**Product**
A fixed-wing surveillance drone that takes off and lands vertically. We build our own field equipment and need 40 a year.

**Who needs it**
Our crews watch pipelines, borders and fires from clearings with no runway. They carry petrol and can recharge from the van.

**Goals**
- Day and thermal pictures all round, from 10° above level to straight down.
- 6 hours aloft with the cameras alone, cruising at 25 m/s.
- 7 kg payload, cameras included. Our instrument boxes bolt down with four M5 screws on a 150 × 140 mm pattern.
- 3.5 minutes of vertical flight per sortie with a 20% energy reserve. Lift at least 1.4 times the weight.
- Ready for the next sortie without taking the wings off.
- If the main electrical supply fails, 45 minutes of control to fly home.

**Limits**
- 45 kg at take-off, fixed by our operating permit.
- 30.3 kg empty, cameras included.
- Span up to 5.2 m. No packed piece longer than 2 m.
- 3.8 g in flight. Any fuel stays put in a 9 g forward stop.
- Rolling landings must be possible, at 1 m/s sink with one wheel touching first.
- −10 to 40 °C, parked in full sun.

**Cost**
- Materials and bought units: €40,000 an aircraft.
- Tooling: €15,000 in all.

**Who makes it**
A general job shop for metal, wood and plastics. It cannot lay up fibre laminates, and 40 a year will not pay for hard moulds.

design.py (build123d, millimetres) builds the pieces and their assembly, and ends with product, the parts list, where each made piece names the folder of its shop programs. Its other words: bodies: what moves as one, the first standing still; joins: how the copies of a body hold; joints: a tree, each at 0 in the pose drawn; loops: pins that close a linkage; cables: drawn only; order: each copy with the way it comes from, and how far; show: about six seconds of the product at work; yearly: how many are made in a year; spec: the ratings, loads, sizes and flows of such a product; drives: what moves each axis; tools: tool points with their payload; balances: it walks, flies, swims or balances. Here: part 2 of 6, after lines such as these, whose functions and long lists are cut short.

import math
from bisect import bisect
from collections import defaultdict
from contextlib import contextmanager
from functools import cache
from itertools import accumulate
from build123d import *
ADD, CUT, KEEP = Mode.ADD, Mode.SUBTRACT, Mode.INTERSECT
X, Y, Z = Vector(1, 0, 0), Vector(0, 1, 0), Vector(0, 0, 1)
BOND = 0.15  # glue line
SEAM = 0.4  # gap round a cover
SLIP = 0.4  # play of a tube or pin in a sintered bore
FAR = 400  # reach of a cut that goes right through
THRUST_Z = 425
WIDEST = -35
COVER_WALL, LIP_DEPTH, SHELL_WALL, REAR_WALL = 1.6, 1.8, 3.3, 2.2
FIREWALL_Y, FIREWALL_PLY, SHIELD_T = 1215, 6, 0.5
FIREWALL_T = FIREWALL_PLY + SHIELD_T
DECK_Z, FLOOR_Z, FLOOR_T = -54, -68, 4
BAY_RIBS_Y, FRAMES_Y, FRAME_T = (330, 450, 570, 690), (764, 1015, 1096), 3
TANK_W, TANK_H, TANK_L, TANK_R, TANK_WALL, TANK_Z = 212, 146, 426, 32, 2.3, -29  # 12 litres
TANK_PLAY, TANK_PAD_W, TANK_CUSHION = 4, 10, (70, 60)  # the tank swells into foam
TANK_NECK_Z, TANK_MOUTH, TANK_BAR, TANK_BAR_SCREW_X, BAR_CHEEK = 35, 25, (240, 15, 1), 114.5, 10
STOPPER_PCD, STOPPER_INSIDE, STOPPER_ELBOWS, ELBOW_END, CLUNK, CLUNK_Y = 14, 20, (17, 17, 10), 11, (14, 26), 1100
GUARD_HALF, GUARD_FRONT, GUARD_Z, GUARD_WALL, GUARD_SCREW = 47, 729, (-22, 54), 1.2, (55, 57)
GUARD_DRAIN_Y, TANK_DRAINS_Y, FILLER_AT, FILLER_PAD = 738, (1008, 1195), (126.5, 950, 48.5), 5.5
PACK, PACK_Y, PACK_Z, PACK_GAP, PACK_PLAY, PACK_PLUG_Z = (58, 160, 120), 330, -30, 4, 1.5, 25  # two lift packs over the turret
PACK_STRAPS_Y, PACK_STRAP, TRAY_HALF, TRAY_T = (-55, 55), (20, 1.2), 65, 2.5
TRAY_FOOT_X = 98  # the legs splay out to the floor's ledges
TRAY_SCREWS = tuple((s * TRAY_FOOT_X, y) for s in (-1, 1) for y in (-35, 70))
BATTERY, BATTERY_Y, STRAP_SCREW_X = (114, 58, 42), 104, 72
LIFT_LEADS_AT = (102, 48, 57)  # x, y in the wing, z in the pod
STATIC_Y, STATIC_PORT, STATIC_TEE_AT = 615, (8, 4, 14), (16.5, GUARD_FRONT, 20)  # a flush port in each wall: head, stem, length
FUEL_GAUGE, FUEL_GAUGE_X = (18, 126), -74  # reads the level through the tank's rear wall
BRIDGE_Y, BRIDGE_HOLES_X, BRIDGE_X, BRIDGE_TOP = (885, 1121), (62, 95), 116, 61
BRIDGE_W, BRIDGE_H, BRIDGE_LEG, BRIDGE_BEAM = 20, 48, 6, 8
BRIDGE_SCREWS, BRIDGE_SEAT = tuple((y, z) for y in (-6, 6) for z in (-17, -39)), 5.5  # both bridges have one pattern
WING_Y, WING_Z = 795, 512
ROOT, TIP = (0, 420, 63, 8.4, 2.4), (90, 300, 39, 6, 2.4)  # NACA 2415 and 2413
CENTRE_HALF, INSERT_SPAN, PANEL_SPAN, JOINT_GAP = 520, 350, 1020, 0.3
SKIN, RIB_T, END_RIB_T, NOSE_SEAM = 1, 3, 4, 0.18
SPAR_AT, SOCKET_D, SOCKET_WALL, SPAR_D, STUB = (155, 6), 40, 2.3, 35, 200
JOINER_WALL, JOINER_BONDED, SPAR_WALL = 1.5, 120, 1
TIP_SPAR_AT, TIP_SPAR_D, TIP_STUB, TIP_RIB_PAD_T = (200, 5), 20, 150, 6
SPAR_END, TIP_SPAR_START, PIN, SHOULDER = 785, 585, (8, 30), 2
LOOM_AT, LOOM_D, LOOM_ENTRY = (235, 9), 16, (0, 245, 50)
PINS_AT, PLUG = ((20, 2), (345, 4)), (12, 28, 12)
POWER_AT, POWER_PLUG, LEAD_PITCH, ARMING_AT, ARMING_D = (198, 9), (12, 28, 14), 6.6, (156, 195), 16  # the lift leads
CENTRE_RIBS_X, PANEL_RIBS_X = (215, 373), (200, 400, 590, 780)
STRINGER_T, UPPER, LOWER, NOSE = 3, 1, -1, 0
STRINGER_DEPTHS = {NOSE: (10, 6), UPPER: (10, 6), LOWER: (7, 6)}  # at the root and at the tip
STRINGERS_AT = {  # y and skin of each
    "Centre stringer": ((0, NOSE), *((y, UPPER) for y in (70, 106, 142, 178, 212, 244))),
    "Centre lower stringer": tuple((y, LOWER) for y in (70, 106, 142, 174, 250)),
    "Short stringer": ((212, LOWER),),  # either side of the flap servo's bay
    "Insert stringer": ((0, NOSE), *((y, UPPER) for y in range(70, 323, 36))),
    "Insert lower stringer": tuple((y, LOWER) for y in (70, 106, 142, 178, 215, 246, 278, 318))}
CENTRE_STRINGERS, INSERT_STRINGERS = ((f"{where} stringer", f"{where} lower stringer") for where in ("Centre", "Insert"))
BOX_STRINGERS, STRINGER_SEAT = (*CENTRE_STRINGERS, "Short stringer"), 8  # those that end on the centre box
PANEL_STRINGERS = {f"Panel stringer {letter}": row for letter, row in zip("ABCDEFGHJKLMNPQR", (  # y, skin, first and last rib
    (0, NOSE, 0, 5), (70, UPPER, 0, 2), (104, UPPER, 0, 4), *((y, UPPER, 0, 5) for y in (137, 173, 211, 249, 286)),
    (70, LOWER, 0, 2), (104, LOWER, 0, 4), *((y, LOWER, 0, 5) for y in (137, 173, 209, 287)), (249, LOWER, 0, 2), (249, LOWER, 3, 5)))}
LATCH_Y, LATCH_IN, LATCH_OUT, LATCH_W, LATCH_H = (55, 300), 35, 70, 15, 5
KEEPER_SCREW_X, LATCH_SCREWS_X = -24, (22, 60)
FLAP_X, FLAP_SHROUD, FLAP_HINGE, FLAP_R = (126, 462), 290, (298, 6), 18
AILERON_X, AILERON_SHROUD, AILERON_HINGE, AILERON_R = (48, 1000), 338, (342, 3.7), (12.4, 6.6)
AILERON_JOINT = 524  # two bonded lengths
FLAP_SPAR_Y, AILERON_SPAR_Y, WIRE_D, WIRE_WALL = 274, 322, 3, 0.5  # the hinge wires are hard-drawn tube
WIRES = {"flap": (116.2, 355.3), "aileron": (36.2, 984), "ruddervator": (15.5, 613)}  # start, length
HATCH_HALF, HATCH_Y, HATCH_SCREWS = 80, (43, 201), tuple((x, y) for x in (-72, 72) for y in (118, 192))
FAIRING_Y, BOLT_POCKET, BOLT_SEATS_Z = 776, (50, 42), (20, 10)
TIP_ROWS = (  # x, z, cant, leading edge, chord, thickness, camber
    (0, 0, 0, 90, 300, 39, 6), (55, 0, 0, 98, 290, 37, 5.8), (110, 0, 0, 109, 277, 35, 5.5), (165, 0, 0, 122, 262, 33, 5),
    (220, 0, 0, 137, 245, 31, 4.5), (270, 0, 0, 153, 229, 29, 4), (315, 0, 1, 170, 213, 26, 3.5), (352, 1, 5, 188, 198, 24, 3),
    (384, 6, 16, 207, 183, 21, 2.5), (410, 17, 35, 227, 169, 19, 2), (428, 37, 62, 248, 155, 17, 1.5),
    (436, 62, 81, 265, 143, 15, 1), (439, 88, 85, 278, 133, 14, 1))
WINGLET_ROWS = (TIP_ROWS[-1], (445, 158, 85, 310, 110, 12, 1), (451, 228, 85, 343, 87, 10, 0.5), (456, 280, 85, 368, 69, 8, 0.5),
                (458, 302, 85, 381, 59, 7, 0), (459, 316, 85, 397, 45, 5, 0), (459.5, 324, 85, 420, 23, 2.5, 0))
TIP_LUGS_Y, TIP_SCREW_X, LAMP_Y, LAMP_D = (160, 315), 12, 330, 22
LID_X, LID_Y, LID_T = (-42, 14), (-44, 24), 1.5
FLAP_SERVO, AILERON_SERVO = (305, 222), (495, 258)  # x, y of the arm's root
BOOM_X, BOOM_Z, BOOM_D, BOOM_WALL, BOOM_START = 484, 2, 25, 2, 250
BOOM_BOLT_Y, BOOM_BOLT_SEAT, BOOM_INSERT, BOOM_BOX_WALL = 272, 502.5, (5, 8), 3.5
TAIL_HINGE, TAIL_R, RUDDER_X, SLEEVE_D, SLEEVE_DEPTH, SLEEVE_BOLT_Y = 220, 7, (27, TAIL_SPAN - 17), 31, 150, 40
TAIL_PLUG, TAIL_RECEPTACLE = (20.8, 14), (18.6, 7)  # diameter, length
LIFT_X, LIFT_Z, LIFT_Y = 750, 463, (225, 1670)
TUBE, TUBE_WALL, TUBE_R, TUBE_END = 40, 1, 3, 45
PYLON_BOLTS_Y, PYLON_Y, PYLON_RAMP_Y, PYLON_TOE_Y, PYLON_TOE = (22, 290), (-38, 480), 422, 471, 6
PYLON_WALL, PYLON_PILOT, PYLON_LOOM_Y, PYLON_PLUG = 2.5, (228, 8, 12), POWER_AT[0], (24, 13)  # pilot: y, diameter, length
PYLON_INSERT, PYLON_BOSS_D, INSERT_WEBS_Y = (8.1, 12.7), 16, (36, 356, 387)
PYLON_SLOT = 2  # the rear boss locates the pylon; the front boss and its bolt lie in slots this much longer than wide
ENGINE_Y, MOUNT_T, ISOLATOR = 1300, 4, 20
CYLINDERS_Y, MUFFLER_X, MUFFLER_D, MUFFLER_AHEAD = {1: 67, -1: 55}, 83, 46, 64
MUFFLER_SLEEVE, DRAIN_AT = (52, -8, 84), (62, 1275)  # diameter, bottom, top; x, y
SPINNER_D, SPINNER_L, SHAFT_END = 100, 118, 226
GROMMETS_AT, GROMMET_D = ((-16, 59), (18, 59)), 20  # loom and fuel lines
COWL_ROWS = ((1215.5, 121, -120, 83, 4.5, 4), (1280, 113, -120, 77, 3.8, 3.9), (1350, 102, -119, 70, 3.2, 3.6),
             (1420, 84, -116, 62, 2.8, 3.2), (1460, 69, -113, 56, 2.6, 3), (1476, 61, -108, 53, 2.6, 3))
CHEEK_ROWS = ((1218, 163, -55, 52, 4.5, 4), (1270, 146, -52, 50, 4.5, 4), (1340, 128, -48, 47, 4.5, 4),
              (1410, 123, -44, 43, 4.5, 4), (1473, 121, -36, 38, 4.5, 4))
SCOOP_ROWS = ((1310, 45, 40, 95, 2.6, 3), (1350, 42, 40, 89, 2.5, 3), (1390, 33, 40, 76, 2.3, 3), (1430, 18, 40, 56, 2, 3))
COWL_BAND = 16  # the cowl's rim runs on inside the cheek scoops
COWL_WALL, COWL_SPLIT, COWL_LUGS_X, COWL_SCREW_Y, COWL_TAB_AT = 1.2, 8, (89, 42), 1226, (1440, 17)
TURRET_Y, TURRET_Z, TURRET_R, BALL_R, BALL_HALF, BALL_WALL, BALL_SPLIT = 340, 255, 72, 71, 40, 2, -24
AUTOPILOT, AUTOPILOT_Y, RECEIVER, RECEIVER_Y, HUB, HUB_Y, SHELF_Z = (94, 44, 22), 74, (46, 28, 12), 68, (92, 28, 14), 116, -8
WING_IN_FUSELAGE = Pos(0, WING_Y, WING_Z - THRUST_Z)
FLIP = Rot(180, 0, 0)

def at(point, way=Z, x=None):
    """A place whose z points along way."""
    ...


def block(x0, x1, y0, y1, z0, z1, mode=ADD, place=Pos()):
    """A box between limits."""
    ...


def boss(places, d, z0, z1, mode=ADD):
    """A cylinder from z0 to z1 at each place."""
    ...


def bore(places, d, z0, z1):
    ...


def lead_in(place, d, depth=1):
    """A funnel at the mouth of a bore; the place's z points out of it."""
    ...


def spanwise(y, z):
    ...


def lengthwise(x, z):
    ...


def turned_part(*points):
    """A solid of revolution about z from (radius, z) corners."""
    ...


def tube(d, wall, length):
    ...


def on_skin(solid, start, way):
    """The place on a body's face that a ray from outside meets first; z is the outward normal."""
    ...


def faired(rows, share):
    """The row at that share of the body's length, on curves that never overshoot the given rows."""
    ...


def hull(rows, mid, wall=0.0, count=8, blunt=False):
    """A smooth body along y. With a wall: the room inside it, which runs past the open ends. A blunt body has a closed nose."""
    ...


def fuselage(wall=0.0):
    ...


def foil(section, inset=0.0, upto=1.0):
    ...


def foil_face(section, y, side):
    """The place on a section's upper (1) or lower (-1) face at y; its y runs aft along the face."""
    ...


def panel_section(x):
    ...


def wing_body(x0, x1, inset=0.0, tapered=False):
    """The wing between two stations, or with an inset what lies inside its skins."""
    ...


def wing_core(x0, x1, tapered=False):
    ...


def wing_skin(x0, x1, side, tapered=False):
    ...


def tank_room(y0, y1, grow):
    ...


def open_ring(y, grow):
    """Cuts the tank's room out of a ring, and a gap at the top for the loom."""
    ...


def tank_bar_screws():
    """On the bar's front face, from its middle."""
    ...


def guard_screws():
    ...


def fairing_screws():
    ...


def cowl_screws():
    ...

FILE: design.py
def make_tank_pad():
    """A foam strip, as it lies in a frame."""
    with BuildPart() as pad:
        add(tank_room(0, TANK_PAD_W, TANK_PLAY - 0.05))
        open_ring(0, 0)
    return pad.part


def make_tank_cushion():
    with BuildPart() as cushion:
        block(-TANK_CUSHION[0] / 2, TANK_CUSHION[0] / 2, FRAMES_Y[0] + TANK_L, FIREWALL_Y - FIREWALL_T, -TANK_CUSHION[1] / 2, TANK_CUSHION[1] / 2)
    return cushion.part


def make_filler():
    """Dry-break valve with its cap; z = 0 is the underside of its flange."""
    return turned_part((1.3, -22), (2, -22), (2, -16), (6, -16), (6, 0), (9, 0), (9, 2), (7, 2), (7, 6), (6, 7), (0, 7), (0, -10), (1.3, -10))


def make_fuel_guard():
    """Shuts the stopper's hose joints off from the bay, and leads their drips overboard."""
    (bottom, top), back, t, drain = GUARD_Z, FRAMES_Y[0], GUARD_WALL, Pos(0, GUARD_DRAIN_Y, GUARD_Z[0])
    with BuildPart() as guard:
        block(-GUARD_HALF, GUARD_HALF, GUARD_FRONT, back - 0.5, bottom, top)
        fillet(guard.edges().filter_by(Axis.Y), 6)
        for s in (1, -1):
            block(s * (GUARD_HALF - 6), s * (GUARD_SCREW[0] + 5), back - 2, back, top - 4, GUARD_SCREW[1] + 5)
        with BuildSketch(Plane.XZ.offset(-GUARD_FRONT - t)):
            with Locations((0, (bottom + top) / 2)):
                RectangleRounded(2 * (GUARD_HALF - t), top - bottom - 2 * t, 6 - t)
        extrude(amount=GUARD_FRONT - back, mode=CUT)
        block(t / 2 - GUARD_HALF, GUARD_HALF - t / 2, back - 0.5 - t, back - 0.5, bottom + 3, bottom + 6.5)  # the sill under the neck
        block(4 - GUARD_HALF, GUARD_HALF - 4, back - 0.5 - t, back - 0.5, bottom + t / 2, bottom + 3)
        boss(drain, 5.5, -8, 0)
        bore(drain, 3, -8, t + 1)
        bore(guard_screws(), 3.4, -1, 3)
    return guard.part


def make_static_port():
    """z = 0 is the pod's skin."""
    head, stem, length = STATIC_PORT
    return turned_part((0.5, 0), (head / 2, 0), (head / 2, -1), (stem / 2, -1), (stem / 2, 1 - length), (stem / 2 - 0.5, -length), (1, -length), (1, -2), (0.5, -2))


TEE_ARM, TEE_RISE = 10, 4


def make_hose_tee():
    """Joins both static ports, so that sideslip cancels."""
    arms = [at((0, 0, TEE_RISE), way) for way in (X, -X, Y)]
    with BuildPart() as tee:
        block(-4, 4, -4, 4, 0, 2 * TEE_RISE)
        boss(arms, STATIC_PORT[1], 0, TEE_ARM)
        bore(arms, 2, -0.5, TEE_ARM)
    return tee.part


def make_fuel_gauge():
    """A strip of electrodes on a foam back, which keeps it against the tank."""
    width, height = FUEL_GAUGE
    with BuildPart() as gauge:
        block(-width / 2, width / 2, FRAMES_Y[0] + TANK_L, FIREWALL_Y - FIREWALL_T, -height / 2, height / 2)
    return gauge.part


def make_clunk():
    """Weighted felt filter on the end of the pickup hose."""
    d, length = CLUNK
    return turned_part((0, 0), (2, 0), (2, 6), (d / 2, 6), (d / 2, length - 2), (d / 2 - 2, length), (0, length))


def make_grommet():
    r, bore_r = GROMMET_D / 2, GROMMET_D / 2 - 2.5
    return turned_part((bore_r, 2), (r + 2.5, 2), (r + 2.5, 0), (r, 0), (r, -FIREWALL_T), (r + 1, -FIREWALL_T), (r - 0.5, -FIREWALL_T - 2), (bore_r, -FIREWALL_T - 2))


def make_tank_bar():
    """Stops the full tank from sliding forward."""
    length, side, wall = TANK_BAR
    with BuildPart() as bar:
        with BuildSketch(Plane.YZ):
            RectangleRounded(side, side, 2 * wall)
            RectangleRounded(side - 2 * wall, side - 2 * wall, wall, mode=CUT)
        extrude(amount=length / 2, both=True)
        bore(tank_bar_screws(), 2.3, -wall - 1, 1)
    return bar.part


def make_pack_tray():
    """Bridges the turret's plate."""
    half_y, t, foot = PACK[1] / 2 + PACK_PLAY, TRAY_T, FLOOR_Z - PACK_Z
    feet, side = [Pos(x, y, foot) for x, y in TRAY_SCREWS], PACK_GAP / 2 + PACK[0]
    front, rear = TRAY_SCREWS[0][1], TRAY_SCREWS[1][1]
    with BuildPart() as tray:
        block(-TRAY_HALF, TRAY_HALF, -half_y - t, half_y + t, -t, 12)
        with BuildSketch(Plane.XZ.offset(8 - front)):
            Polygon((TRAY_HALF, 0), (TRAY_HALF - 2, -t), (TRAY_FOOT_X - 2, foot), (TRAY_FOOT_X + 2, foot), (TRAY_FOOT_X + 2, foot + 1), align=None)
            mirror(about=Plane.YZ)
        extrude(amount=rear - front + 16, dir=Y)
        for s in (1, -1):
            block(s * PACK_GAP / 2, s * (TRAY_HALF - 2), -half_y, half_y, 0, 13, CUT)
            for y in PACK_STRAPS_Y:
                block(s * (side - 3), s * (side + 3), y - PACK_STRAP[0] / 2 - 1, y + PACK_STRAP[0] / 2 + 1, -t - 1, 1, CUT)
            block(s * 12, s * (side - 10), -half_y + 6, PACK_STRAPS_Y[0] - PACK_STRAP[0] / 2, -t - 1, 1, CUT)
        with BuildSketch(Plane.YZ):
            with Locations(((front + rear) / 2, foot / 2 - 1)):
                SlotOverall(rear - front - 24, 20)
        extrude(amount=FAR, both=True, mode=CUT)
        boss(feet, 9, 0, 12)
        bore(feet, 2.3, -1, 13)
        bore(Pos(0, TURRET_Y - PACK_Y, 0), 64, -t - 1, 13)  # the way to the turret's screws and plugs
    return tray.part


def make_pack_strap():
    """Cinched round both packs and the tray's deck; origin as the tray's."""
    (width, t), size = PACK_STRAP, (2 * PACK[0] + PACK_GAP, PACK[2] + TRAY_T)
    with BuildPart() as strap:
        with BuildSketch(Plane.XZ):
            with Locations((0, (PACK[2] - TRAY_T) / 2)):
                RectangleRounded(size[0] + 2 * t, size[1] + 2 * t, 3 + t)
                RectangleRounded(*size, 3, mode=CUT)
        extrude(amount=width / 2, both=True)
    return strap.part


STRAP_SHEET, BATTERY_STRAP_W, STRAP_PLAY, STRAP_TOE = 1, 20, 0.3, 6


def make_battery_strap():
    half, top, t = BATTERY[0] / 2 + STRAP_PLAY + STRAP_SHEET / 2, BATTERY[2] + STRAP_SHEET / 2, STRAP_SHEET
    with BuildPart() as strap:
        with BuildSketch(Plane.XZ):
            with BuildLine():
                FilletPolyline((-STRAP_SCREW_X - STRAP_TOE, t / 2), (-half, t / 2), (-half, top), (half, top), (half, t / 2), (STRAP_SCREW_X + STRAP_TOE, t / 2), radius=1.5 * t)
            trace(line_width=t)
        extrude(amount=BATTERY_STRAP_W / 2, both=True)
        bore([Pos(s * STRAP_SCREW_X, 0, 0) for s in (1, -1)], 3.4, -1, 2)
    return strap.part


def bridge_holes():
    """Place (z out of the metal), thread and wall of each tapped hole in a wing bridge."""
    return [*((Pos(s * x, 0, 0), 6, BRIDGE_BEAM) for s in (1, -1) for x in BRIDGE_HOLES_X),
            *((at((s * BRIDGE_X, y, z), X * s), 4, BRIDGE_LEG) for s in (1, -1) for y, z in BRIDGE_SCREWS)]


def bridge_outline():
    with BuildSketch() as outline:
        Rectangle(2 * BRIDGE_X, BRIDGE_H, align=(Align.CENTER, Align.MAX))
        with Locations((0, -BRIDGE_BEAM)):
            RectangleRounded(2 * (BRIDGE_X - BRIDGE_LEG), BRIDGE_H, 4, align=(Align.CENTER, Align.MAX), mode=CUT)
    return outline.sketch.face()


def make_wing_bridge():
    """Spans the pod over the tank and takes two wing bolts, so the walls carry no moment."""
    with BuildPart() as bridge:
        extrude(Plane.XZ * bridge_outline(), BRIDGE_W / 2, both=True)
        for place, d, wall in bridge_holes():
            bore(place, d, -wall - 0.5, 1)
    return bridge.part


# ================================================================ Cowl
def cowl_tabs():
    return [on_skin(hull(CHEEK_ROWS, -2), (s * FAR, *COWL_TAB_AT), X * -s) for s in (1, -1)]


@cache
def cowl_shell():
    end = COWL_ROWS[-1][0]
    with BuildPart() as room:
        add(hull(COWL_ROWS, WIDEST, COWL_WALL))
        block(-FAR, FAR, end - COWL_WALL, end + 5, -FAR, FAR, CUT)
    with BuildPart() as band:
        add(hull(COWL_ROWS, WIDEST))
        block(-FAR, FAR, FIREWALL_Y - 5, FIREWALL_Y + COWL_BAND, -FAR, FAR, KEEP)
    with BuildPart() as cowl:
        add(hull(COWL_ROWS, WIDEST))
        add(hull(CHEEK_ROWS, -2))
        add(hull(SCOOP_ROWS, 50, count=5))
        add(room.part, mode=CUT)
        add(hull(CHEEK_ROWS, -2, COWL_WALL) - band.part, mode=CUT)
        add(hull(SCOOP_ROWS, 50, COWL_WALL, 5), mode=CUT)
        bore(lengthwise(0, 0), SPINNER_D - 12, end - 4, end + 1)
        bore(cowl_screws(), 3.4, -4, 2)
    return cowl.part


def make_upper_cowl():
    with BuildPart() as cowl:
        add(cowl_shell())
        block(-FAR, FAR, 1000, 1600, COWL_SPLIT + 0.1, FAR, KEEP)
        bore([Pos(s * MUFFLER_X, ENGINE_Y + y - MUFFLER_AHEAD, 0) for s, y in CYLINDERS_Y.items()], MUFFLER_SLEEVE[0] + 12, 20, FAR)
        bore(cowl_tabs(), 3.4, -4, 2)
    return cowl.part


def make_lower_cowl():
    with BuildPart() as cowl:
        add(cowl_shell())
        block(-FAR, FAR, 1000, 1600, -FAR, COWL_SPLIT - 0.1, KEEP)
        for p in cowl_tabs():  # tabs that the upper half is screwed to
            x, y, z = p.position
            s = math.copysign(1, x)
            block(x - s * 8, x - s * 0.3, y - 6, y + 6, -4, COWL_SPLIT - 1)
            block(x - s * 8, x - s * 2.9, y - 6, y + 6, 0, z)
            boss(p, 8, -10, -COWL_WALL - 0.5)
        bore(cowl_tabs(), 2.3, -11, 0)
        bore(Pos(*DRAIN_AT, 0), 12, -FAR, -100)  # tank vent and drain
    return cowl.part


# ================================================================ Wing
def latch_seat(y):
    """A wing lock's seat at a joint: flush with the upper face."""
    return foil_face(ROOT, y, 1) * Pos(0, 0, -LATCH_H)


def latch_trays(x, x0, x1, screws):
    """Channels under the skin for both locks of the joint at x."""
    for y in LATCH_Y:
        seat = Pos(x, 0, 0) * latch_seat(y)
        block(x0, x1, -LATCH_W / 2 - 3, LATCH_W / 2 + 3, -2.5, 8, ADD, seat)
        boss([seat * Pos(s, 0, 0) for s in screws], 7, -8, 0)


def latch_channels(x, x0, x1, screws):
    for y in LATCH_Y:
        seat = Pos(x, 0, 0) * latch_seat(y)
        block(x0, x1, -LATCH_W / 2 - 0.5, LATCH_W / 2 + 0.5, 0, 20, CUT, seat)
        bore([seat * Pos(s, 0, 0) for s in screws], 2.3, -9, 1)


def plug_block(x0, x1, spot, size, grow, mode=ADD):
    y, z = (v / 2 + grow for v in size[1:])
    block(x0, x1, -y, y, -z, z, mode, Pos(0, *spot))


def joint_bosses(x, way, power=False):
    """Round the pins and the plugs of an end rib whose face is at x; way points into its panel."""
    boss([spanwise(*p) for p in PINS_AT], 14, x, x + way * 18)
    for spot, size in [(LOOM_AT, PLUG)] + [(POWER_AT, POWER_PLUG)] * power:
        plug_block(x, x + way * size[0], spot, size, 2.5)


def joint_holes(x, way, spar, power=False):
    """The pins are bonded into the outboard rib; the inboard one has slots along the chord, as the spar locates that way."""
    with BuildSketch(Plane.YZ.offset(x - way)) as seats:
        with Locations(*PINS_AT):
            if way > 0:
                Circle((PIN[0] + SLIP) / 2)
            else:
                SlotOverall(PIN[0] + 2, PIN[0] + SLIP)
    extrude(seats.sketch, PIN[1] / 2 + (1.2 if way > 0 else 2), X * way, mode=CUT)
    bore(spanwise(*SPAR_AT), SPAR_D + SLIP, x - way, x + way * 30)
    if spar == SOCKET_D:  # a socket tube ends on a shoulder, whose funnel leads the joiner in
        bore(spanwise(*SPAR_AT), spar + SLIP, x + way * SHOULDER, x + way * 30)
        lead_in(at((x, *SPAR_AT), X * -way), SPAR_D + SLIP, SHOULDER - 0.8)
    for spot, size in [(LOOM_AT, PLUG)] + [(POWER_AT, POWER_PLUG)] * power:
        plug_block(x - way, x + way * (size[0] + 1), spot, size, SLIP / 2, CUT)


def lightening_holes(x0, x1, ys=(80, 112)):
    bore([spanwise(y, 4) for y in ys], 26, x0, x1)


def stringer_laps(name):
    """By the rib's number from the root, from where to where it crosses a stringer."""
    root = (JOINT_GAP, JOINT_GAP + END_RIB_T)
    if name == "Short stringer":  # it butts against two ribs
        return {0: (FLAP_X[0] + 0.1,) * 2, 1: (CENTRE_RIBS_X[0] - RIB_T / 2 - 0.1,) * 2}
    if name in CENTRE_STRINGERS:
        return dict(enumerate([(FLAP_X[0] - RIB_T, FLAP_X[0]), *((x - RIB_T / 2, x + RIB_T / 2) for x in CENTRE_RIBS_X), (FLAP_X[1], FLAP_X[1] + END_RIB_T)]))
    if name in INSERT_STRINGERS:
        return dict(enumerate([root, (PYLON_X - PYLON_RIB_T / 2, PYLON_X + PYLON_RIB_T / 2), (INSERT_SPAN - END_RIB_T, INSERT_SPAN)]))
    _, _, first, last = PANEL_STRINGERS[name]
    laps = [root, *((x - RIB_T / 2, x + RIB_T / 2) for x in PANEL_RIBS_X), (PANEL_SPAN - END_RIB_T, PANEL_SPAN)]
    return {k: laps[k] for k in range(first, last + 1)}


def stringer_rows(name):
    """y and skin of each copy."""
    return STRINGERS_AT.get(name) or [PANEL_STRINGERS[name][:2]]


def nose_depth(section):
    """How far behind the root's leading edge a stringer's corners meet the glue line."""
    radius = 1.1 * section[2] ** 2 / section[1] - SKIN - BOND
    return section[0] + SKIN + BOND + STRINGER_T ** 2 / 8 / radius


def stringer_places(name):
    """x runs along the span, and z toward the stringer's skin."""
    if name in PANEL_STRINGERS:
        return [Pos(0, y, 0) * Rot(90 * (1 - skin), 0, 0) for y, skin in stringer_rows(name)]
    return [Pos(0, nose_depth(ROOT), 0) * Rot(90, 0, 0) if skin == NOSE else foil_face(ROOT, y, skin) * Rot(90 * (1 - skin), 0, 0) * Pos(0, 0, -SKIN - BOND)
            for y, skin in STRINGERS_AT[name]]


def stringer_edges(name, x):
    """Heights of a stringer's inner and outer edge at x."""
    (y, skin), section = stringer_rows(name)[0], panel_section(x)
    root, tip = STRINGER_DEPTHS[skin]
    if name not in PANEL_STRINGERS:
        return -root, 0
    if skin == NOSE:
        top = -nose_depth(section)
    else:
        faces = [Plane(foil_face(section, y + s * STRINGER_T / 2, skin)) for s in (1, -1)]
        top = min(skin * face.origin.Z - (SKIN + BOND) / face.z_dir.Z for face in faces)
    return top - root + (root - tip) * x / PANEL_SPAN, top


def lap_height(name, lap):
    return sum(stringer_edges(name, sum(lap) / 2)) / 2

def make_stringer(name):
    """A spruce strip on edge that keeps the skin from buckling."""
    laps = list(stringer_laps(name).values())
    stations = [laps[0][0] + (laps[-1][1] - laps[0][0]) * k / 8 for k in range(9)]
    inner, outer = ([(x, stringer_edges(name, x)[k]) for x in stations] for k in (0, 1))
    straight = [abs(edge[0][1] + edge[8][1] - 2 * edge[4][1]) < 0.05 for edge in (inner, outer)]
    with BuildPart() as strip:
        with BuildSketch(Plane.XZ):
            with BuildLine():
                for edge, is_straight in zip((inner, outer), straight):
                    Line(edge[0], edge[-1]) if is_straight else Spline(*edge)
                for k in (0, -1):
                    Line(inner[k], outer[k])
            make_face()
        extrude(amount=STRINGER_T / 2, both=True)
        for x0, x1 in laps:
            if x1 > x0:
                block(x0 - 0.1, x1 + 0.1, -5, 5, -FAR, lap_height(name, (x0, x1)) + 0.1, CUT)
    return strip.part


def stringer_notches(names, ribs, origin=0, way=1):
    """The halves of the laps in the ribs with these numbers, and room for the stringers beside them; origin: the station of the piece."""
    half, notches = STRINGER_T / 2 + 0.1, []
    for name in names:
        laps = stringer_laps(name)
        for k in laps.keys() & ribs:
            (x0, x1), (low, top) = laps[k], stringer_edges(name, sum(laps[k]) / 2)
            cuts = [(x0 - 0.1, x1 + 0.1, lap_height(name, laps[k]))] + [(x0 - 20, x0, low - 0.3)] * (k - 1 in laps) + [(x1, x1 + 20, low - 0.3)] * (k + 1 in laps)
            notches += [(way * a - origin, way * b - origin, floor, top + 3, place) for a, b, floor in cuts for place in stringer_places(name)]
    add([Solid.make_box(abs(x1 - x0), 2 * half, top - floor, Plane(place * Pos(min(x0, x1), -half, floor))) for x0, x1, floor, top, place in notches], mode=CUT)


def latch_notches(x0, x1, which=LATCH_Y):
    return [(x0, x1, y - LATCH_W / 2 - 1, y + LATCH_W / 2 + 1) for y in which]


def lid_place(section, x, y):
    """A servo lid's outer face on the lower skin; origin under the servo's arm."""
    middle = sum(LID_Y) / 2
    return Pos(x, 0, 0) * foil_face(section, y + middle, -1) * Pos(0, -middle, 0.1)


def lid_window(place, side=1):
    (x0, y0, _), (x1, y1, _) = ((place * Pos(x + g, y + g, 0)).position for x, y, g in zip(LID_X, LID_Y, (-0.6, 0.6)))
    return (*sorted((side * x0, side * x1)), y0, y1)


FLAP_LID = lid_place(ROOT, *FLAP_SERVO)
AILERON_LID = lid_place(panel_section(AILERON_SERVO[0] + sum(LID_X) / 2), *AILERON_SERVO)
POSTS = [(x, y - WING_Y) for x, y in zip(BRIDGE_HOLES_X, BRIDGE_Y)]
PYLON_X, PYLON_RIB_T, ROOT_BOSS = LIFT_X - CENTRE_HALF, 5, 20
ARMING = Pos(ARMING_AT[0], 0, 0) * foil_face(ROOT, ARMING_AT[1], -1) * FLIP * Pos(0, 0, 0.1)
CUT_R, OPEN_END = 3, 12  # the router's radius, and how far a notch is drawn past an edge
FLAP_NOTCHES = [(*sorted((s * FLAP_X[0], s * (CENTRE_HALF + OPEN_END))), FLAP_SHROUD, ROOT[1] + OPEN_END) for s in (1, -1)]
SKINS = {  # span, tapered, side, windows (x0, x1, y0, y1), holes (x, y, diameter)
    "centre upper": ((-CENTRE_HALF, CENTRE_HALF), False, 1, [
        *FLAP_NOTCHES, (-HATCH_HALF - SEAM, HATCH_HALF + SEAM, HATCH_Y[0] - SEAM, HATCH_Y[1] + SEAM),
        *(w for s in (1, -1) for w in latch_notches(*sorted((s * (CENTRE_HALF - LATCH_IN - 1), s * (CENTRE_HALF + OPEN_END))), LATCH_Y[:1])),
        *((s * POSTS[1][0] - BOLT_POCKET[0] / 2, s * POSTS[1][0] + BOLT_POCKET[0] / 2, POSTS[1][1] - BOLT_POCKET[1] / 2, POSTS[1][1] + BOLT_POCKET[1] / 2) for s in (1, -1))], []),
    "centre lower": ((-CENTRE_HALF, CENTRE_HALF), False, -1, [*FLAP_NOTCHES, lid_window(FLAP_LID), lid_window(FLAP_LID, -1)],
                     [LOOM_ENTRY, *((s * x, y, d) for (x, y), d in (*zip(POSTS, (17, 17)), (LIFT_LEADS_AT[:2], 18), (ARMING_AT, ARMING_D + 1)) for s in (1, -1))]),
    "insert upper": ((JOINT_GAP, INSERT_SPAN), False, 1,
                     latch_notches(-OPEN_END, LATCH_OUT + 1) + latch_notches(INSERT_SPAN - LATCH_IN - 1, INSERT_SPAN + OPEN_END), []),
    "insert lower": ((JOINT_GAP, INSERT_SPAN), False, -1, [], [(PYLON_X, PYLON_LOOM_Y, PYLON_PLUG[0] + 1), *((PYLON_X, y, PYLON_BOSS_D + 1) for y in PYLON_BOLTS_Y)]),
    "panel upper": ((JOINT_GAP, PANEL_SPAN), True, 1, latch_notches(-OPEN_END, LATCH_OUT + 1), []),
    "panel lower": ((JOINT_GAP, PANEL_SPAN), True, -1, [lid_window(AILERON_LID)], [])}


@cache
def make_skin(name):
    span, tapered, side, windows, holes = SKINS[name]
    with BuildPart() as skin:
        add(wing_skin(*span, side, tapered))
        block(-2000, 2000, -10, 100, -NOSE_SEAM / 2, NOSE_SEAM / 2, CUT)
        if tapered:
            block(-10, 2000, AILERON_SHROUD, 500, -FAR, FAR, CUT)
        with BuildSketch():
            for x0, x1, y0, y1 in windows:
                with Locations(((x0 + x1) / 2, (y0 + y1) / 2)):
                    RectangleRounded(x1 - x0, y1 - y0, CUT_R)
            for x, y, d in holes:
                with Locations((x, y)):
                    Circle(d / 2)
        extrude(amount=60, both=True, mode=CUT)
    return skin.part


def hatch_screws():
    return [Pos(x, 0, 0) * foil_face(ROOT, y, 1) * Pos(0, 0, 0.3) for x, y in HATCH_SCREWS]


def make_centre_box():
    """Inner ribs, bolt posts, hatch ledge and autopilot shelf of the centre wing."""
    half, seat = FLAP_X[0], BRIDGE_TOP + THRUST_Z - WING_Z
    posts = [(Pos(s * x, y, 0), top) for (x, y), top in zip(POSTS, BOLT_SEATS_Z) for s in (1, -1)]
    sockets = [ARMING, Pos(-2 * ARMING_AT[0], 0, 0) * ARMING]
    with BuildPart() as ledge:
        block(-HATCH_HALF - 8, HATCH_HALF + 8, HATCH_Y[0] - 8, HATCH_Y[1] + 8, 5, 60)
        block(-HATCH_HALF + 10, HATCH_HALF - 10, HATCH_Y[0] + 5, HATCH_Y[1] - 6, 0, 60, CUT)
        add(wing_body(-half, half, 3), mode=CUT)
    with BuildPart() as bands:  # shallow ribs under the wide middle of each skin
        for s in (1, -1):
            block(s * 19.4, s * 20.6, HATCH_Y[1], POSTS[1][1], 10, 50)
            block(s * 27.4, s * 28.6, HATCH_Y[0], POSTS[1][1], -40, 5)
        add(wing_body(-half, half, 7), mode=CUT)
    with BuildPart() as box:
        add(ledge.part)
        add(bands.part)
        for x in (-90, -55, -20, 20, 55, 90):
            block(x - 0.6, x + 0.6, POSTS[1][1], FAR, -40, 50)
        for s in (1, -1):
            block(s * 27.4, s * 28.6, HATCH_Y[0] + 4, HATCH_Y[0] + 24, -40, SHELF_Z)
        for s in (1, -1):
            block(s * (half - 3), s * half, 0, FAR, -40, 50)
            block(s * (HATCH_HALF + 4), s * (HATCH_HALF + 6), 0, POSTS[1][1], -40, 50)
            block(s * POSTS[0][0], s * half, POSTS[0][1] - 1.5, POSTS[0][1] + 1.5, -40, BOLT_SEATS_Z[0])
            block(s * (POSTS[0][0] - END_RIB_T / 2), s * (POSTS[0][0] + END_RIB_T / 2), POSTS[0][1], POSTS[1][1], -40, 50)  # from the front bolt past the spar to the rear bolts' web
            boss(spanwise(*SPAR_AT), SOCKET_D + 10, s * (POSTS[0][0] - 6), s * (POSTS[0][0] + 6))
            block(s * (POSTS[1][0] - BOLT_POCKET[0] / 2 - 3), s * half, POSTS[1][1] - BOLT_POCKET[1] / 2 - 3, POSTS[1][1] + BOLT_POCKET[1] / 2 + 3, BOLT_SEATS_Z[1] - 3, 50)
        block(-HATCH_HALF - 5, HATCH_HALF + 5, HATCH_Y[0] + 4, SPAR_AT[0] - SOCKET_D / 2 - 2, SHELF_Z - 2, SHELF_Z)
        block(-half, half, POSTS[1][1] - END_RIB_T / 2, POSTS[1][1] + END_RIB_T / 2, -40, 50)
        boss(hatch_screws(), 7.5, -10, 0)
        for s, seat_of_socket in zip((1, -1), sockets):  # outriggers for the arming sockets
            block(s * (half - 1 - ARMING_AT[0]), s * 13, -13, 13, -4.5, 0, ADD, seat_of_socket)
        for name in BOX_STRINGERS[1:]:  # glue seats for the shallow lower stringers
            for place in stringer_places(name):
                for s in (1, -1):
                    block(s * (half - 1), s * (half + STRINGER_SEAT), -STRINGER_T, STRINGER_T, -STRINGER_DEPTHS[LOWER][0] - 1.5, -1, ADD, place)
        add(wing_core(-CENTRE_HALF, CENTRE_HALF), mode=KEEP)
        bore(sockets, ARMING_D + SLIP, -6, 1)
        for place, top in posts:
            boss(place, 16, seat, top)
            bore(place, 6.6, seat, 60)
            bore(place, 14, top, 60)
        for s in (1, -1):
            block(s * (POSTS[1][0] - BOLT_POCKET[0] / 2), s * (POSTS[1][0] + BOLT_POCKET[0] / 2), POSTS[1][1] - BOLT_POCKET[1] / 2,
                  POSTS[1][1] + BOLT_POCKET[1] / 2, BOLT_SEATS_Z[1], 60, CUT)
            boss(spanwise(*FLAP_HINGE), 9, s * (half - 12), s * half)
            bore(spanwise(*FLAP_HINGE), WIRE_D + 0.2, s * (half - 10), s * (half + 1))
        bore(spanwise(*SPAR_AT), SOCKET_D + SLIP, -FAR, FAR)
        bore(spanwise(*LOOM_AT), LOOM_D + 6, -FAR, FAR)
        for s in (1, -1):
            lightening_holes(s * (HATCH_HALF + 3), s * (half + 1), [36, 68, 112])
            bore([spanwise(*POWER_AT), spanwise(272, 7)], LOOM_D + 6, 0, s * (half + 1))
            stringer_notches(BOX_STRINGERS, [0], way=s)
        bore(hatch_screws(), 2.3, -11, 1)
    return box.part


def make_wing_hatch():
    """The avionics lid, with the fairing that carries the pod's back onto the wing."""
    with BuildPart() as fairing:
        add(fuselage().moved(WING_IN_FUSELAGE.inverse()))
        block(-200, 200, FAIRING_Y - WING_Y, 135, 0, 100, KEEP)
        add(fuselage(COVER_WALL).moved(WING_IN_FUSELAGE.inverse()), mode=CUT)
        add(wing_body(-200, 200, -0.2), mode=CUT)
    with BuildPart() as hatch:
        with BuildSketch():
            with Locations((0, sum(HATCH_Y) / 2)):
                RectangleRounded(2 * HATCH_HALF, HATCH_Y[1] - HATCH_Y[0], CUT_R)
        extrude(amount=60)
        add(wing_body(-100, 100, -0.3), mode=KEEP)
        add(wing_body(-100, 100, SKIN + BOND - 0.02), mode=CUT)
        add(fairing.part)
        bore(hatch_screws() + [WING_IN_FUSELAGE.inverse() * p for p in fairing_screws()], 3.4, -3, 3)
    return hatch.part


def boom_place(y):
    return at((BOOM_X, y, BOOM_Z), Y, X)


def boom_bolt_features(place):
    """Flats and a hole for an M4 bolt through a boom's sleeve; z is the bolt's axis."""
    boss(place, 11, -SLEEVE_D / 2, SLEEVE_D / 2)
    bore(place, 4.5, -30, 30)
    bore([place, place * Rot(180, 0, 0)], 11, SLEEVE_D / 2, 30)


BOOM_BOLT = spanwise(BOOM_BOLT_Y, BOOM_Z)


@cache
def make_boom_rib():
    """The centre wing's end rib with the tail boom's socket."""
    x0, x1, aft = FLAP_X[1], CENTRE_HALF, FLAP_SHROUD + JOINT_GAP
    with BuildPart() as stub:
        add(wing_body(x0, x1))
        add(wing_body(BOOM_X + SLEEVE_D / 2 + 1, x1 - 2, 2), mode=CUT)
        block(0, 600, 0, aft, -FAR, FAR, CUT)
        boss(boom_place(0), SLEEVE_D, aft, ROOT[1])
    with BuildPart() as rib:
        block(x0, x1, SPAR_AT[0] - SOCKET_D / 2, aft + 5, -40, 50)  # a closed box carries the boom's moment to the spar
        add(wing_body(x0 - 1, x1 + 1, SKIN + BOND + BOOM_BOX_WALL), mode=CUT)
        block(x1 - END_RIB_T, x1, 0, aft + 5, -40, 50)
        block(x0, x0 + END_RIB_T, 0, aft + 5, -40, 50)
        block(x0, x1, BOOM_START - 2, BOOM_START + 1, -40, 50)
        boss(boom_place(0), SLEEVE_D, BOOM_START, aft + 5)
        boss(boom_place(0), TAIL_RECEPTACLE[0] + 5, BOOM_START - TAIL_RECEPTACLE[1], BOOM_START)
        boss(spanwise(*SPAR_AT), SOCKET_D + 4, x0, x1)
        boss(BOOM_BOLT, 12, x0, x1)
        latch_trays(x1, -LATCH_IN - 3, 0, [KEEPER_SCREW_X])
        joint_bosses(x1, -1, True)
        add(wing_core(x0 - 1, x1 + 1), mode=KEEP)
        add(stub.part)
        bore(BOOM_BOLT, BOOM_INSERT[0], x0 - 1, x0 + BOOM_INSERT[1])  # the bolt crosses the boom's unloaded end, on its neutral plane
        bore(BOOM_BOLT, 4.5, x0, x1)
        bore(BOOM_BOLT, 8, BOOM_BOLT_SEAT, x1 + 1)
        bore(boom_place(0), BOOM_D + SLIP, BOOM_START, ROOT[1] + 1)
        lead_in(boom_place(ROOT[1]), BOOM_D + SLIP)
        bore(boom_place(0), TAIL_RECEPTACLE[0] + SLIP, BOOM_START - TAIL_RECEPTACLE[1] - 1, ROOT[1])
        bore(lengthwise(x1 - 12, -6), 9, BOOM_START - 3, BOOM_START + 2)  # lets the powder out
        latch_channels(x1, -LATCH_IN - 0.5, 1, [KEEPER_SCREW_X])
        joint_holes(x1, -1, SOCKET_D, True)
        bore(spanwise(*SPAR_AT), SOCKET_D + SLIP, x0 - 1, x1 - SHOULDER)
        bore([spanwise(*LOOM_AT), spanwise(*POWER_AT)], LOOM_D, x0 - 1, x0 + END_RIB_T + 1)
        lightening_holes(x0 - 1, x1 + 1)
        lightening_holes(x0 - 1, x0 + END_RIB_T + 1, [45])
        bore(spanwise(*FLAP_HINGE), WIRE_D + 0.2, x0 - 1, x1 + 1)
        stringer_notches(CENTRE_STRINGERS, [3])
    return rib.part


CARBON_DENSITY = 1.55  # g/cm3
TUBES = {  # diameter, wall, length
    "Centre spar": (SOCKET_D, SOCKET_WALL, 2 * (CENTRE_HALF - SHOULDER)), "Insert socket": (SOCKET_D, SOCKET_WALL, INSERT_SPAN - JOINT_GAP - 2 * SHOULDER),
    "Wing joiner": (SPAR_D, JOINER_WALL, STUB + JOINER_BONDED), "Panel spar": (SPAR_D, SPAR_WALL, STUB + SPAR_END),
    "Tip spar": (TIP_SPAR_D, SPAR_WALL, PANEL_SPAN + TIP_STUB - TIP_SPAR_START)}


def make_spar(name):
    return tube(*TUBES[name])


def make_hinge_wire(name):
    return tube(WIRE_D, WIRE_WALL, WIRES[name][1])


def make_rib(section, end, spars, *notches):
    """A plywood rib back to the rear spar; spars: (place, diameter)."""
    lead, chord = section[:2]
    with BuildPart() as rib:
        with BuildSketch(Plane.YZ):
            add(Plane.YZ.to_local_coords(Face(foil(section, SKIN + BOND, 0.96))))
            with Locations((end + 100, 0)):
                Rectangle(200, 200, mode=CUT)
            for centre, d in (*spars, (LOOM_AT, LOOM_D - 0.2)):
                with Locations(centre):
                    Circle(d / 2 + 0.1, mode=CUT)
            front = SPAR_AT[0] - SOCKET_D / 2 - 8
            with Locations(((lead + 25 + front) / 2, 4)):
                SlotOverall(front - lead - 25, section[2] * 0.42, mode=CUT)
        extrude(amount=RIB_T / 2, both=True)
        stringer_notches(*notches)
    return rib.part


def make_centre_rib():
    return make_rib(ROOT, FLAP_SPAR_Y - 0.1, [(SPAR_AT, SOCKET_D), (POWER_AT, LOOM_D - 0.2)], CENTRE_STRINGERS, [1], CENTRE_RIBS_X[0])


def make_panel_rib(k):
    x = PANEL_RIBS_X[k]
    return make_rib(panel_section(x + RIB_T / 2), AILERON_SPAR_Y - 0.1, [(SPAR_AT, SPAR_D)] + [(TIP_SPAR_AT, TIP_SPAR_D)] * (k > 1), PANEL_STRINGERS, [k + 1], x)


def web_edge(section, y, side):
    return foil_face(section, y + RIB_T, side).position.Z - side * (SKIN + BOND)


def make_flap_spar():
    top, bottom = (web_edge(ROOT, FLAP_SPAR_Y, s) for s in (1, -1))
    with BuildPart() as spar:
        with BuildSketch(Plane.XZ):
            with Locations((0, (top + bottom) / 2)):
                Rectangle(FLAP_X[1] - FLAP_X[0] - 0.2, top - bottom)
        extrude(amount=RIB_T / 2, both=True)
    return spar.part


LUG_W, LUG_FRONT = 10, AILERON_SPAR_Y - 8


def make_aileron_spar():
    ends = (ROOT_BOSS + 0.1, PANEL_SPAN - END_RIB_T - 0.1)
    corners = [(x, web_edge(panel_section(x), AILERON_SPAR_Y, s)) for x, s in zip((*ends, *ends[::-1]), (-1, -1, 1, 1))]
    with BuildPart() as spar:
        with BuildSketch(Plane.XZ):
            Polygon(*corners, align=None)
            with Locations((AILERON_JOINT, AILERON_HINGE[1])):
                Rectangle(RIB_T + 0.2, LUG_W + 0.2, mode=CUT)
        extrude(amount=RIB_T / 2, both=True)
    return spar.part


def make_hinge_lug():
    reach = AILERON_HINGE[0] - LUG_FRONT
    with BuildPart() as lug:
        with BuildSketch(Plane.YZ):
            Circle(LUG_W / 2)
            with Locations((-reach / 2, 0)):
                Rectangle(reach, LUG_W)
            Circle(WIRE_D / 2 + 0.1, mode=CUT)
        extrude(amount=RIB_T / 2, both=True)
    return lug.part


def pylon_bolts():
    return [Pos(PYLON_X, y, 0) for y in PYLON_BOLTS_Y]


PYLON_SEAT_Z = -25  # the insert's bolt bosses end here, inside the pylon


def insert_webs(x0, x1):
    """They hold both skins where there is no room for a stringer."""
    for y in INSERT_WEBS_Y:
        block(x0, x1, y - 0.5, y + 0.5, -40, 50)
    bore([at((x, INSERT_WEBS_Y[0], 3), Y) for x in range(35, INSERT_SPAN, 40) if x0 + 20 < x < x1 - 20], 24, -1, 1)


@cache
def make_insert_frame():
    """Root rib and pylon rib of a wing insert, with three webs between them."""
    rib, well = PYLON_RIB_T / 2, Pos(PYLON_X, PYLON_LOOM_Y, 0)
    with BuildPart() as frame:
        block(JOINT_GAP, JOINT_GAP + END_RIB_T, 0, FAR - 5, -40, 50)
        block(JOINT_GAP, JOINT_GAP + 2 * END_RIB_T, LOOM_AT[0], PINS_AT[1][0], -40, 50)  # doubled under the rear lock
        block(PYLON_X - rib, PYLON_X + rib, 0, FAR - 5, -40, 50)
        insert_webs(JOINT_GAP, PYLON_X)
        boss(pylon_bolts(), PYLON_BOSS_D, -40, 0)
        boss(well, PYLON_PLUG[0] + 5, -40, 22)
        boss(spanwise(*SPAR_AT), SOCKET_D + 4, JOINT_GAP, 12)
        boss(spanwise(*SPAR_AT), SOCKET_D + 4, PYLON_X - 10, PYLON_X + 10)
        latch_trays(0, JOINT_GAP, LATCH_OUT + 3, LATCH_SCREWS_X)
        joint_bosses(JOINT_GAP, 1, True)
        add(wing_core(0, INSERT_SPAN), mode=KEEP)
        boss(pylon_bolts(), PYLON_BOSS_D, PYLON_SEAT_Z, 0)
        latch_channels(0, -1, LATCH_OUT + 0.5, LATCH_SCREWS_X)
        joint_holes(JOINT_GAP, 1, SOCKET_D, True)
        bore(spanwise(*SPAR_AT), SOCKET_D + SLIP, JOINT_GAP + SHOULDER, INSERT_SPAN)
        bore(spanwise(*LOOM_AT), LOOM_D, PYLON_X - 5, PYLON_X + 5)
        bore(well, PYLON_PLUG[0] + SLIP, -40, 19)
        bore(spanwise(*POWER_AT), LOOM_D + 4, PYLON_X - 20, PYLON_X - rib)
        lightening_holes(0, INSERT_SPAN)
        bore([spanwise(y, 7) for y in (263, 322)], LOOM_D, PYLON_X - 5, PYLON_X + 5)
        bore(pylon_bolts(), PYLON_INSERT[0], PYLON_SEAT_Z, PYLON_SEAT_Z + PYLON_INSERT[1] + 1)
        bore(pylon_bolts(), 6.3, PYLON_SEAT_Z, PYLON_SEAT_Z + 18)
        stringer_notches(INSERT_STRINGERS, [0, 1])
    return frame.part


@cache
def make_insert_rib():
    with BuildPart() as rib:
        block(INSERT_SPAN - END_RIB_T, INSERT_SPAN, 0, FAR - 5, -40, 50)
        insert_webs(PYLON_X + PYLON_RIB_T / 2 + BOND, INSERT_SPAN - 1)
        boss(spanwise(*SPAR_AT), SOCKET_D + 4, INSERT_SPAN - 16, INSERT_SPAN)
        latch_trays(INSERT_SPAN, -LATCH_IN - 3, 0, [KEEPER_SCREW_X])
        joint_bosses(INSERT_SPAN, -1)
        add(wing_core(0, INSERT_SPAN + 1), mode=KEEP)
        latch_channels(INSERT_SPAN, -LATCH_IN - 0.5, 1, [KEEPER_SCREW_X])
        joint_holes(INSERT_SPAN, -1, SOCKET_D)
        lightening_holes(0, FAR, (52, 82, 112, 198, 268))
        stringer_notches(INSERT_STRINGERS, [2])
    return rib.part


PYLON_FOOT = LIFT_Z + TUBE / 2 - WING_Z
PYLON_TOE_SEAT = Pos(0, PYLON_TOE_Y, PYLON_FOOT + 4)


def make_pylon():
    """The saddle between an insert and its lift boom, with a wedge ahead of the leading edge and a ramp behind the trailing edge."""
    foot, half, t = PYLON_FOOT, TUBE / 2 - 1, PYLON_WALL
    (front, rear), plug, (pilot_y, pilot, reach) = [Pos(0, y, 0) for y in PYLON_BOLTS_Y], Pos(0, PYLON_LOOM_Y, foot), PYLON_PILOT
    with BuildPart() as pylon:
        with BuildSketch(Plane.YZ):
            Polygon((PYLON_Y[0], foot), (PYLON_Y[1], foot), (PYLON_Y[1], foot + PYLON_TOE), (PYLON_RAMP_Y, -2), (4, -2), (PYLON_Y[0], foot + 4), align=None)
        extrude(amount=half, both=True)
        add(wing_body(-50, 50, -0.18), mode=CUT)
        with BuildSketch(Plane.YZ):  # pockets between the bosses
            Polygon((PYLON_Y[0] + t, foot), (PYLON_BOLTS_Y[0] - 20, foot), (PYLON_BOLTS_Y[0] - 20, -12), (-6, -12), align=None)
            for y0, y1 in ((PYLON_BOLTS_Y[0] + 12 + PYLON_SLOT / 2, PYLON_LOOM_Y - 17), (pilot_y + 7, PYLON_BOLTS_Y[1] - 12)):
                Polygon((y0, foot), (y1, foot), (y1, 0), (y0, 0), align=None)
            Polygon((PYLON_BOLTS_Y[1] + 12, foot), (PYLON_TOE_Y - 8, foot), (PYLON_TOE_Y - 8, foot + PYLON_TOE + 3), (PYLON_RAMP_Y, -2 - t), (ROOT[1] - 10, -2 - t),
                    (ROOT[1] - 10, 0), (PYLON_BOLTS_Y[1] + 12, 0), align=None)
        extrude(amount=half - t, both=True, mode=CUT)
        for d, floor in ((6.6, foot), (PYLON_BOSS_D + 0.3, PYLON_SEAT_Z)):
            bore(rear, d, floor, 0)
            with BuildSketch(Plane(front).offset(floor)):
                SlotOverall(d + PYLON_SLOT, d, rotation=90)
            extrude(amount=-floor, mode=CUT)
        bore(plug, PYLON_PLUG[0] + SLIP, -1, 40)
        bore(plug, PYLON_PLUG[0] + 6, -1, 1.2)
        add(Pos(0, pilot_y, foot) * turned_part((0, -reach), (1.5, -reach), (pilot / 2 - 0.2, 3 - reach), (pilot / 2 - 0.2, 0), (0, 0)))  # finds the boom before its plug does
        bore(PYLON_TOE_SEAT, 4.5, -5, 1)
        bore(PYLON_TOE_SEAT, 8.4, 0, 10)
        bore(Pos(0, PYLON_TOE_Y, foot), 10, -1, 1)
    return pylon.part


def trailing_stub(x0, x1):
    """The fixed trailing edge beside an aileron; the end ribs bore the eye for its hinge wire."""
    with BuildPart() as stub:
        add(wing_body(x0, x1, 0, True))
        block(-10, 2000, 0, AILERON_SHROUD + 0.2, -FAR, FAR, CUT)
    return stub.part


@cache
def make_root_rib():
    with BuildPart() as hollow:
        add(wing_body(JOINT_GAP + 2, AILERON_X[0] - 2, 1.5, True))
        block(0, 100, 0, PINS_AT[1][0] + 9, -FAR, FAR, CUT)
    with BuildPart() as rib:
        block(JOINT_GAP, JOINT_GAP + END_RIB_T, 0, AILERON_SHROUD + 5, -40, 50)
        block(JOINT_GAP, AILERON_X[0], AILERON_SPAR_Y + RIB_T + 0.1, AILERON_SHROUD + 5, -40, 50)
        boss(spanwise(*SPAR_AT), SPAR_D + 5, JOINT_GAP, ROOT_BOSS)
        block(JOINT_GAP, ROOT_BOSS, SPAR_AT[0], AILERON_SHROUD, -4, -1)  # a flange from the spar to the rear pin
        latch_trays(0, JOINT_GAP, LATCH_OUT + 3, LATCH_SCREWS_X)
        joint_bosses(JOINT_GAP, 1)
        add(wing_core(0, PANEL_SPAN, True), mode=KEEP)
        add(trailing_stub(JOINT_GAP, AILERON_X[0]))
        latch_channels(0, -1, LATCH_OUT + 0.5, LATCH_SCREWS_X)
        joint_holes(JOINT_GAP, 1, SPAR_D)
        bore(spanwise(*AILERON_HINGE), WIRE_D + 0.2, AILERON_X[0] - 12, AILERON_X[0] + 1)
        lightening_holes(0, 30)
        add(hollow.part, mode=CUT)
        bore(spanwise(372, 2), 7, 0, 5)  # lets the powder out
        stringer_notches(PANEL_STRINGERS, [0])
    return rib.part


def tip_screws():
    """Screw seats in the wing tip, measured from its root."""
    return [Pos(TIP_SCREW_X, y, round(foil_face(TIP, y, 1).position.Z - 3.5)) for y in TIP_LUGS_Y]


@cache
def make_tip_rib():
    with BuildPart() as rib:
        block(PANEL_SPAN - END_RIB_T, PANEL_SPAN, 0, AILERON_SHROUD + 5, -40, 50)
        block(PANEL_SPAN - TIP_RIB_PAD_T, PANEL_SPAN, TIP_SPAR_AT[0] - TIP_SPAR_D + 4, LOOM_AT[0] + LOOM_D + 5, -40, 50)  # thicker round both holes
        block(AILERON_X[1], PANEL_SPAN, AILERON_SPAR_Y + RIB_T + 0.1, AILERON_SHROUD + 5, -40, 50)
        add(wing_core(0, PANEL_SPAN + 1, True), mode=KEEP)
        add(trailing_stub(AILERON_X[1], PANEL_SPAN))
        for seat in tip_screws():
            block(-TIP_SCREW_X - 1, 7, -6, 6, -10, -2.5, ADD, Pos(PANEL_SPAN, 0, 0) * seat)
            bore(Pos(PANEL_SPAN, 0, 0) * seat, 2.3, -11, 0)
        bore(spanwise(*TIP_SPAR_AT), TIP_SPAR_D + SLIP, 900, 1100)
        bore(spanwise(*LOOM_AT), LOOM_D, 900, 1100)
        bore(spanwise(*AILERON_HINGE), WIRE_D + 0.2, 900, 1100)
        stringer_notches(PANEL_STRINGERS, [5])
    return rib.part


def tip_station(row):
    return Pos(row[0], 0, row[1]) * Rot(0, -row[2], 0)


def tip_section(row):
    return (*row[3:], TIP[4] - 0.8 * row[0] / WINGLET_ROWS[0][0])


def tip_body(rows, inset=0.0):
    rows = [faired(rows, k / 23) for k in range(23 if inset else 24)]
    return Solid.make_loft([tip_station(r) * Pos(0, inset * r[0] / 500, 0) * foil(tip_section(r), inset, 0.95 if inset else 1) for r in rows])


def lamp_place():
    row = TIP_ROWS[-2]
    return tip_station(row) * foil_face(tip_section(row), LAMP_Y, -1) * Rot(180, 0, 0)


WINGLET_TONGUE, TIP_WALL = (-14, 2, 300, 345, -1.5, 3.5), 0.9
TIP_WEBS, TIP_WEB_T = (0.18, 0.36, 0.57), 0.9  # their share of the chord


def tip_web(share):
    """From the spar's last rib round the bend to the winglet's foot, so that the bend can't flatten."""
    rows = [faired(TIP_ROWS, k / 23) for k in range(5, 24)]
    return Solid.make_loft([tip_station(r) * at((0, r[3] + share * r[4], r[6]), X, Y) * Wire.make_rect(TIP_WEB_T, r[5] + 4) for r in rows])


@cache
def make_wing_tip():
    with BuildPart() as inside:  # webs, root wall, rib and sleeve
        add([tip_web(share) for share in TIP_WEBS])
        block(0, TIP_STUB + 1, 0, 500, -50, 50, CUT)
        block(-1, 2, 0, 500, -50, 50)
        block(TIP_STUB, TIP_STUB + 2, 0, 500, -50, 50)
        boss(spanwise(*TIP_SPAR_AT), TIP_SPAR_D + 3, 0, TIP_STUB + 1)
        for seat in tip_screws():
            block(-TIP_SCREW_X, 9.5, -8.5, 8.5, -12.5, 20, ADD, seat)
        boss(lamp_place(), LAMP_D, -5, 5)
    with BuildPart() as tip:
        add(tip_body(TIP_ROWS))
        add(tip_body(TIP_ROWS, TIP_WALL) - inside.part, mode=CUT)
        bore(spanwise(*TIP_SPAR_AT), TIP_SPAR_D + SLIP, -1, TIP_STUB + 3)
        bore([spanwise(*LOOM_AT), spanwise(290, 4)], 12, -1, TIP_STUB + 5)
        bore(spanwise(150, 3), 12, TIP_STUB - 1, TIP_STUB + 5)  # lets the powder out
        for seat in tip_screws():
            block(-TIP_SCREW_X - 1, 7.3, -6.2, 6.2, -10.2, -2.4, CUT, seat)
            bore(seat, 3.4, -3, 1)
            bore(seat, 6.2, 0, 10)
        bore(lamp_place(), LAMP_D - 5.8, -4, 10)
        bore(lamp_place(), 12, -6, 0)
        block(*(v + g for v, g in zip(WINGLET_TONGUE, (-0.2, 0, -0.1, 0.1, -0.1, 0.1))), CUT, tip_station(TIP_ROWS[-1]))
    return tip.part


@cache
def make_winglet():
    base, rooms = tip_station(WINGLET_ROWS[0]), []
    for k, r in enumerate(WINGLET_ROWS[:4]):
        rooms.append(tip_station(r) * Pos(3 * (k == 0), 0, 0) * foil((r[3] + 2.5, r[4] * 0.87, r[5] - 2.2, r[6], 1)))
    with BuildPart() as winglet:
        add(tip_body(WINGLET_ROWS))
        add(Solid.make_loft(rooms), mode=CUT)
        block(*WINGLET_TONGUE, ADD, base)
        bore([base * spanwise(y, 1) for y in (293, 353)], 4.5, -1, 8)  # lets the powder out
    return winglet.part


# ================================================================ Control surfaces; origin on the hinge line
def flap_outline(x, r, chord, drop, wall=0.0):
    """A round nose with straight flanks to a trailing edge 1.8 thick."""
    edge = 0.9
    lean = math.asin((r - edge) / math.hypot(chord, drop))
    length = math.hypot(chord, drop) - (wall * 1.4 - 0.5) / math.sin(lean) * bool(wall)
    r, edge = r - wall, 0.3 if wall else edge
    touch = [(r * math.sin(lean), s * r * math.cos(lean)) for s in (1, -1)]
    a, b, c, d, nose = (Vector(0, y, z) for y, z in (touch[0], (length, edge), (length, -edge), touch[1], (-r, 0)))
    outline = Wire([Edge.make_three_point_arc(d, nose, a), Edge.make_line(a, b), Edge.make_line(b, c), Edge.make_line(c, d)])
    return Pos(x, 0, 0) * Rot(math.degrees(math.atan2(drop, chord)), 0, 0) * outline


def flap_body(shape, x0, x1, wall=0.0):
    return Solid.make_loft([flap_outline(x, *shape(x), wall) for x in (x0, x1)], True)
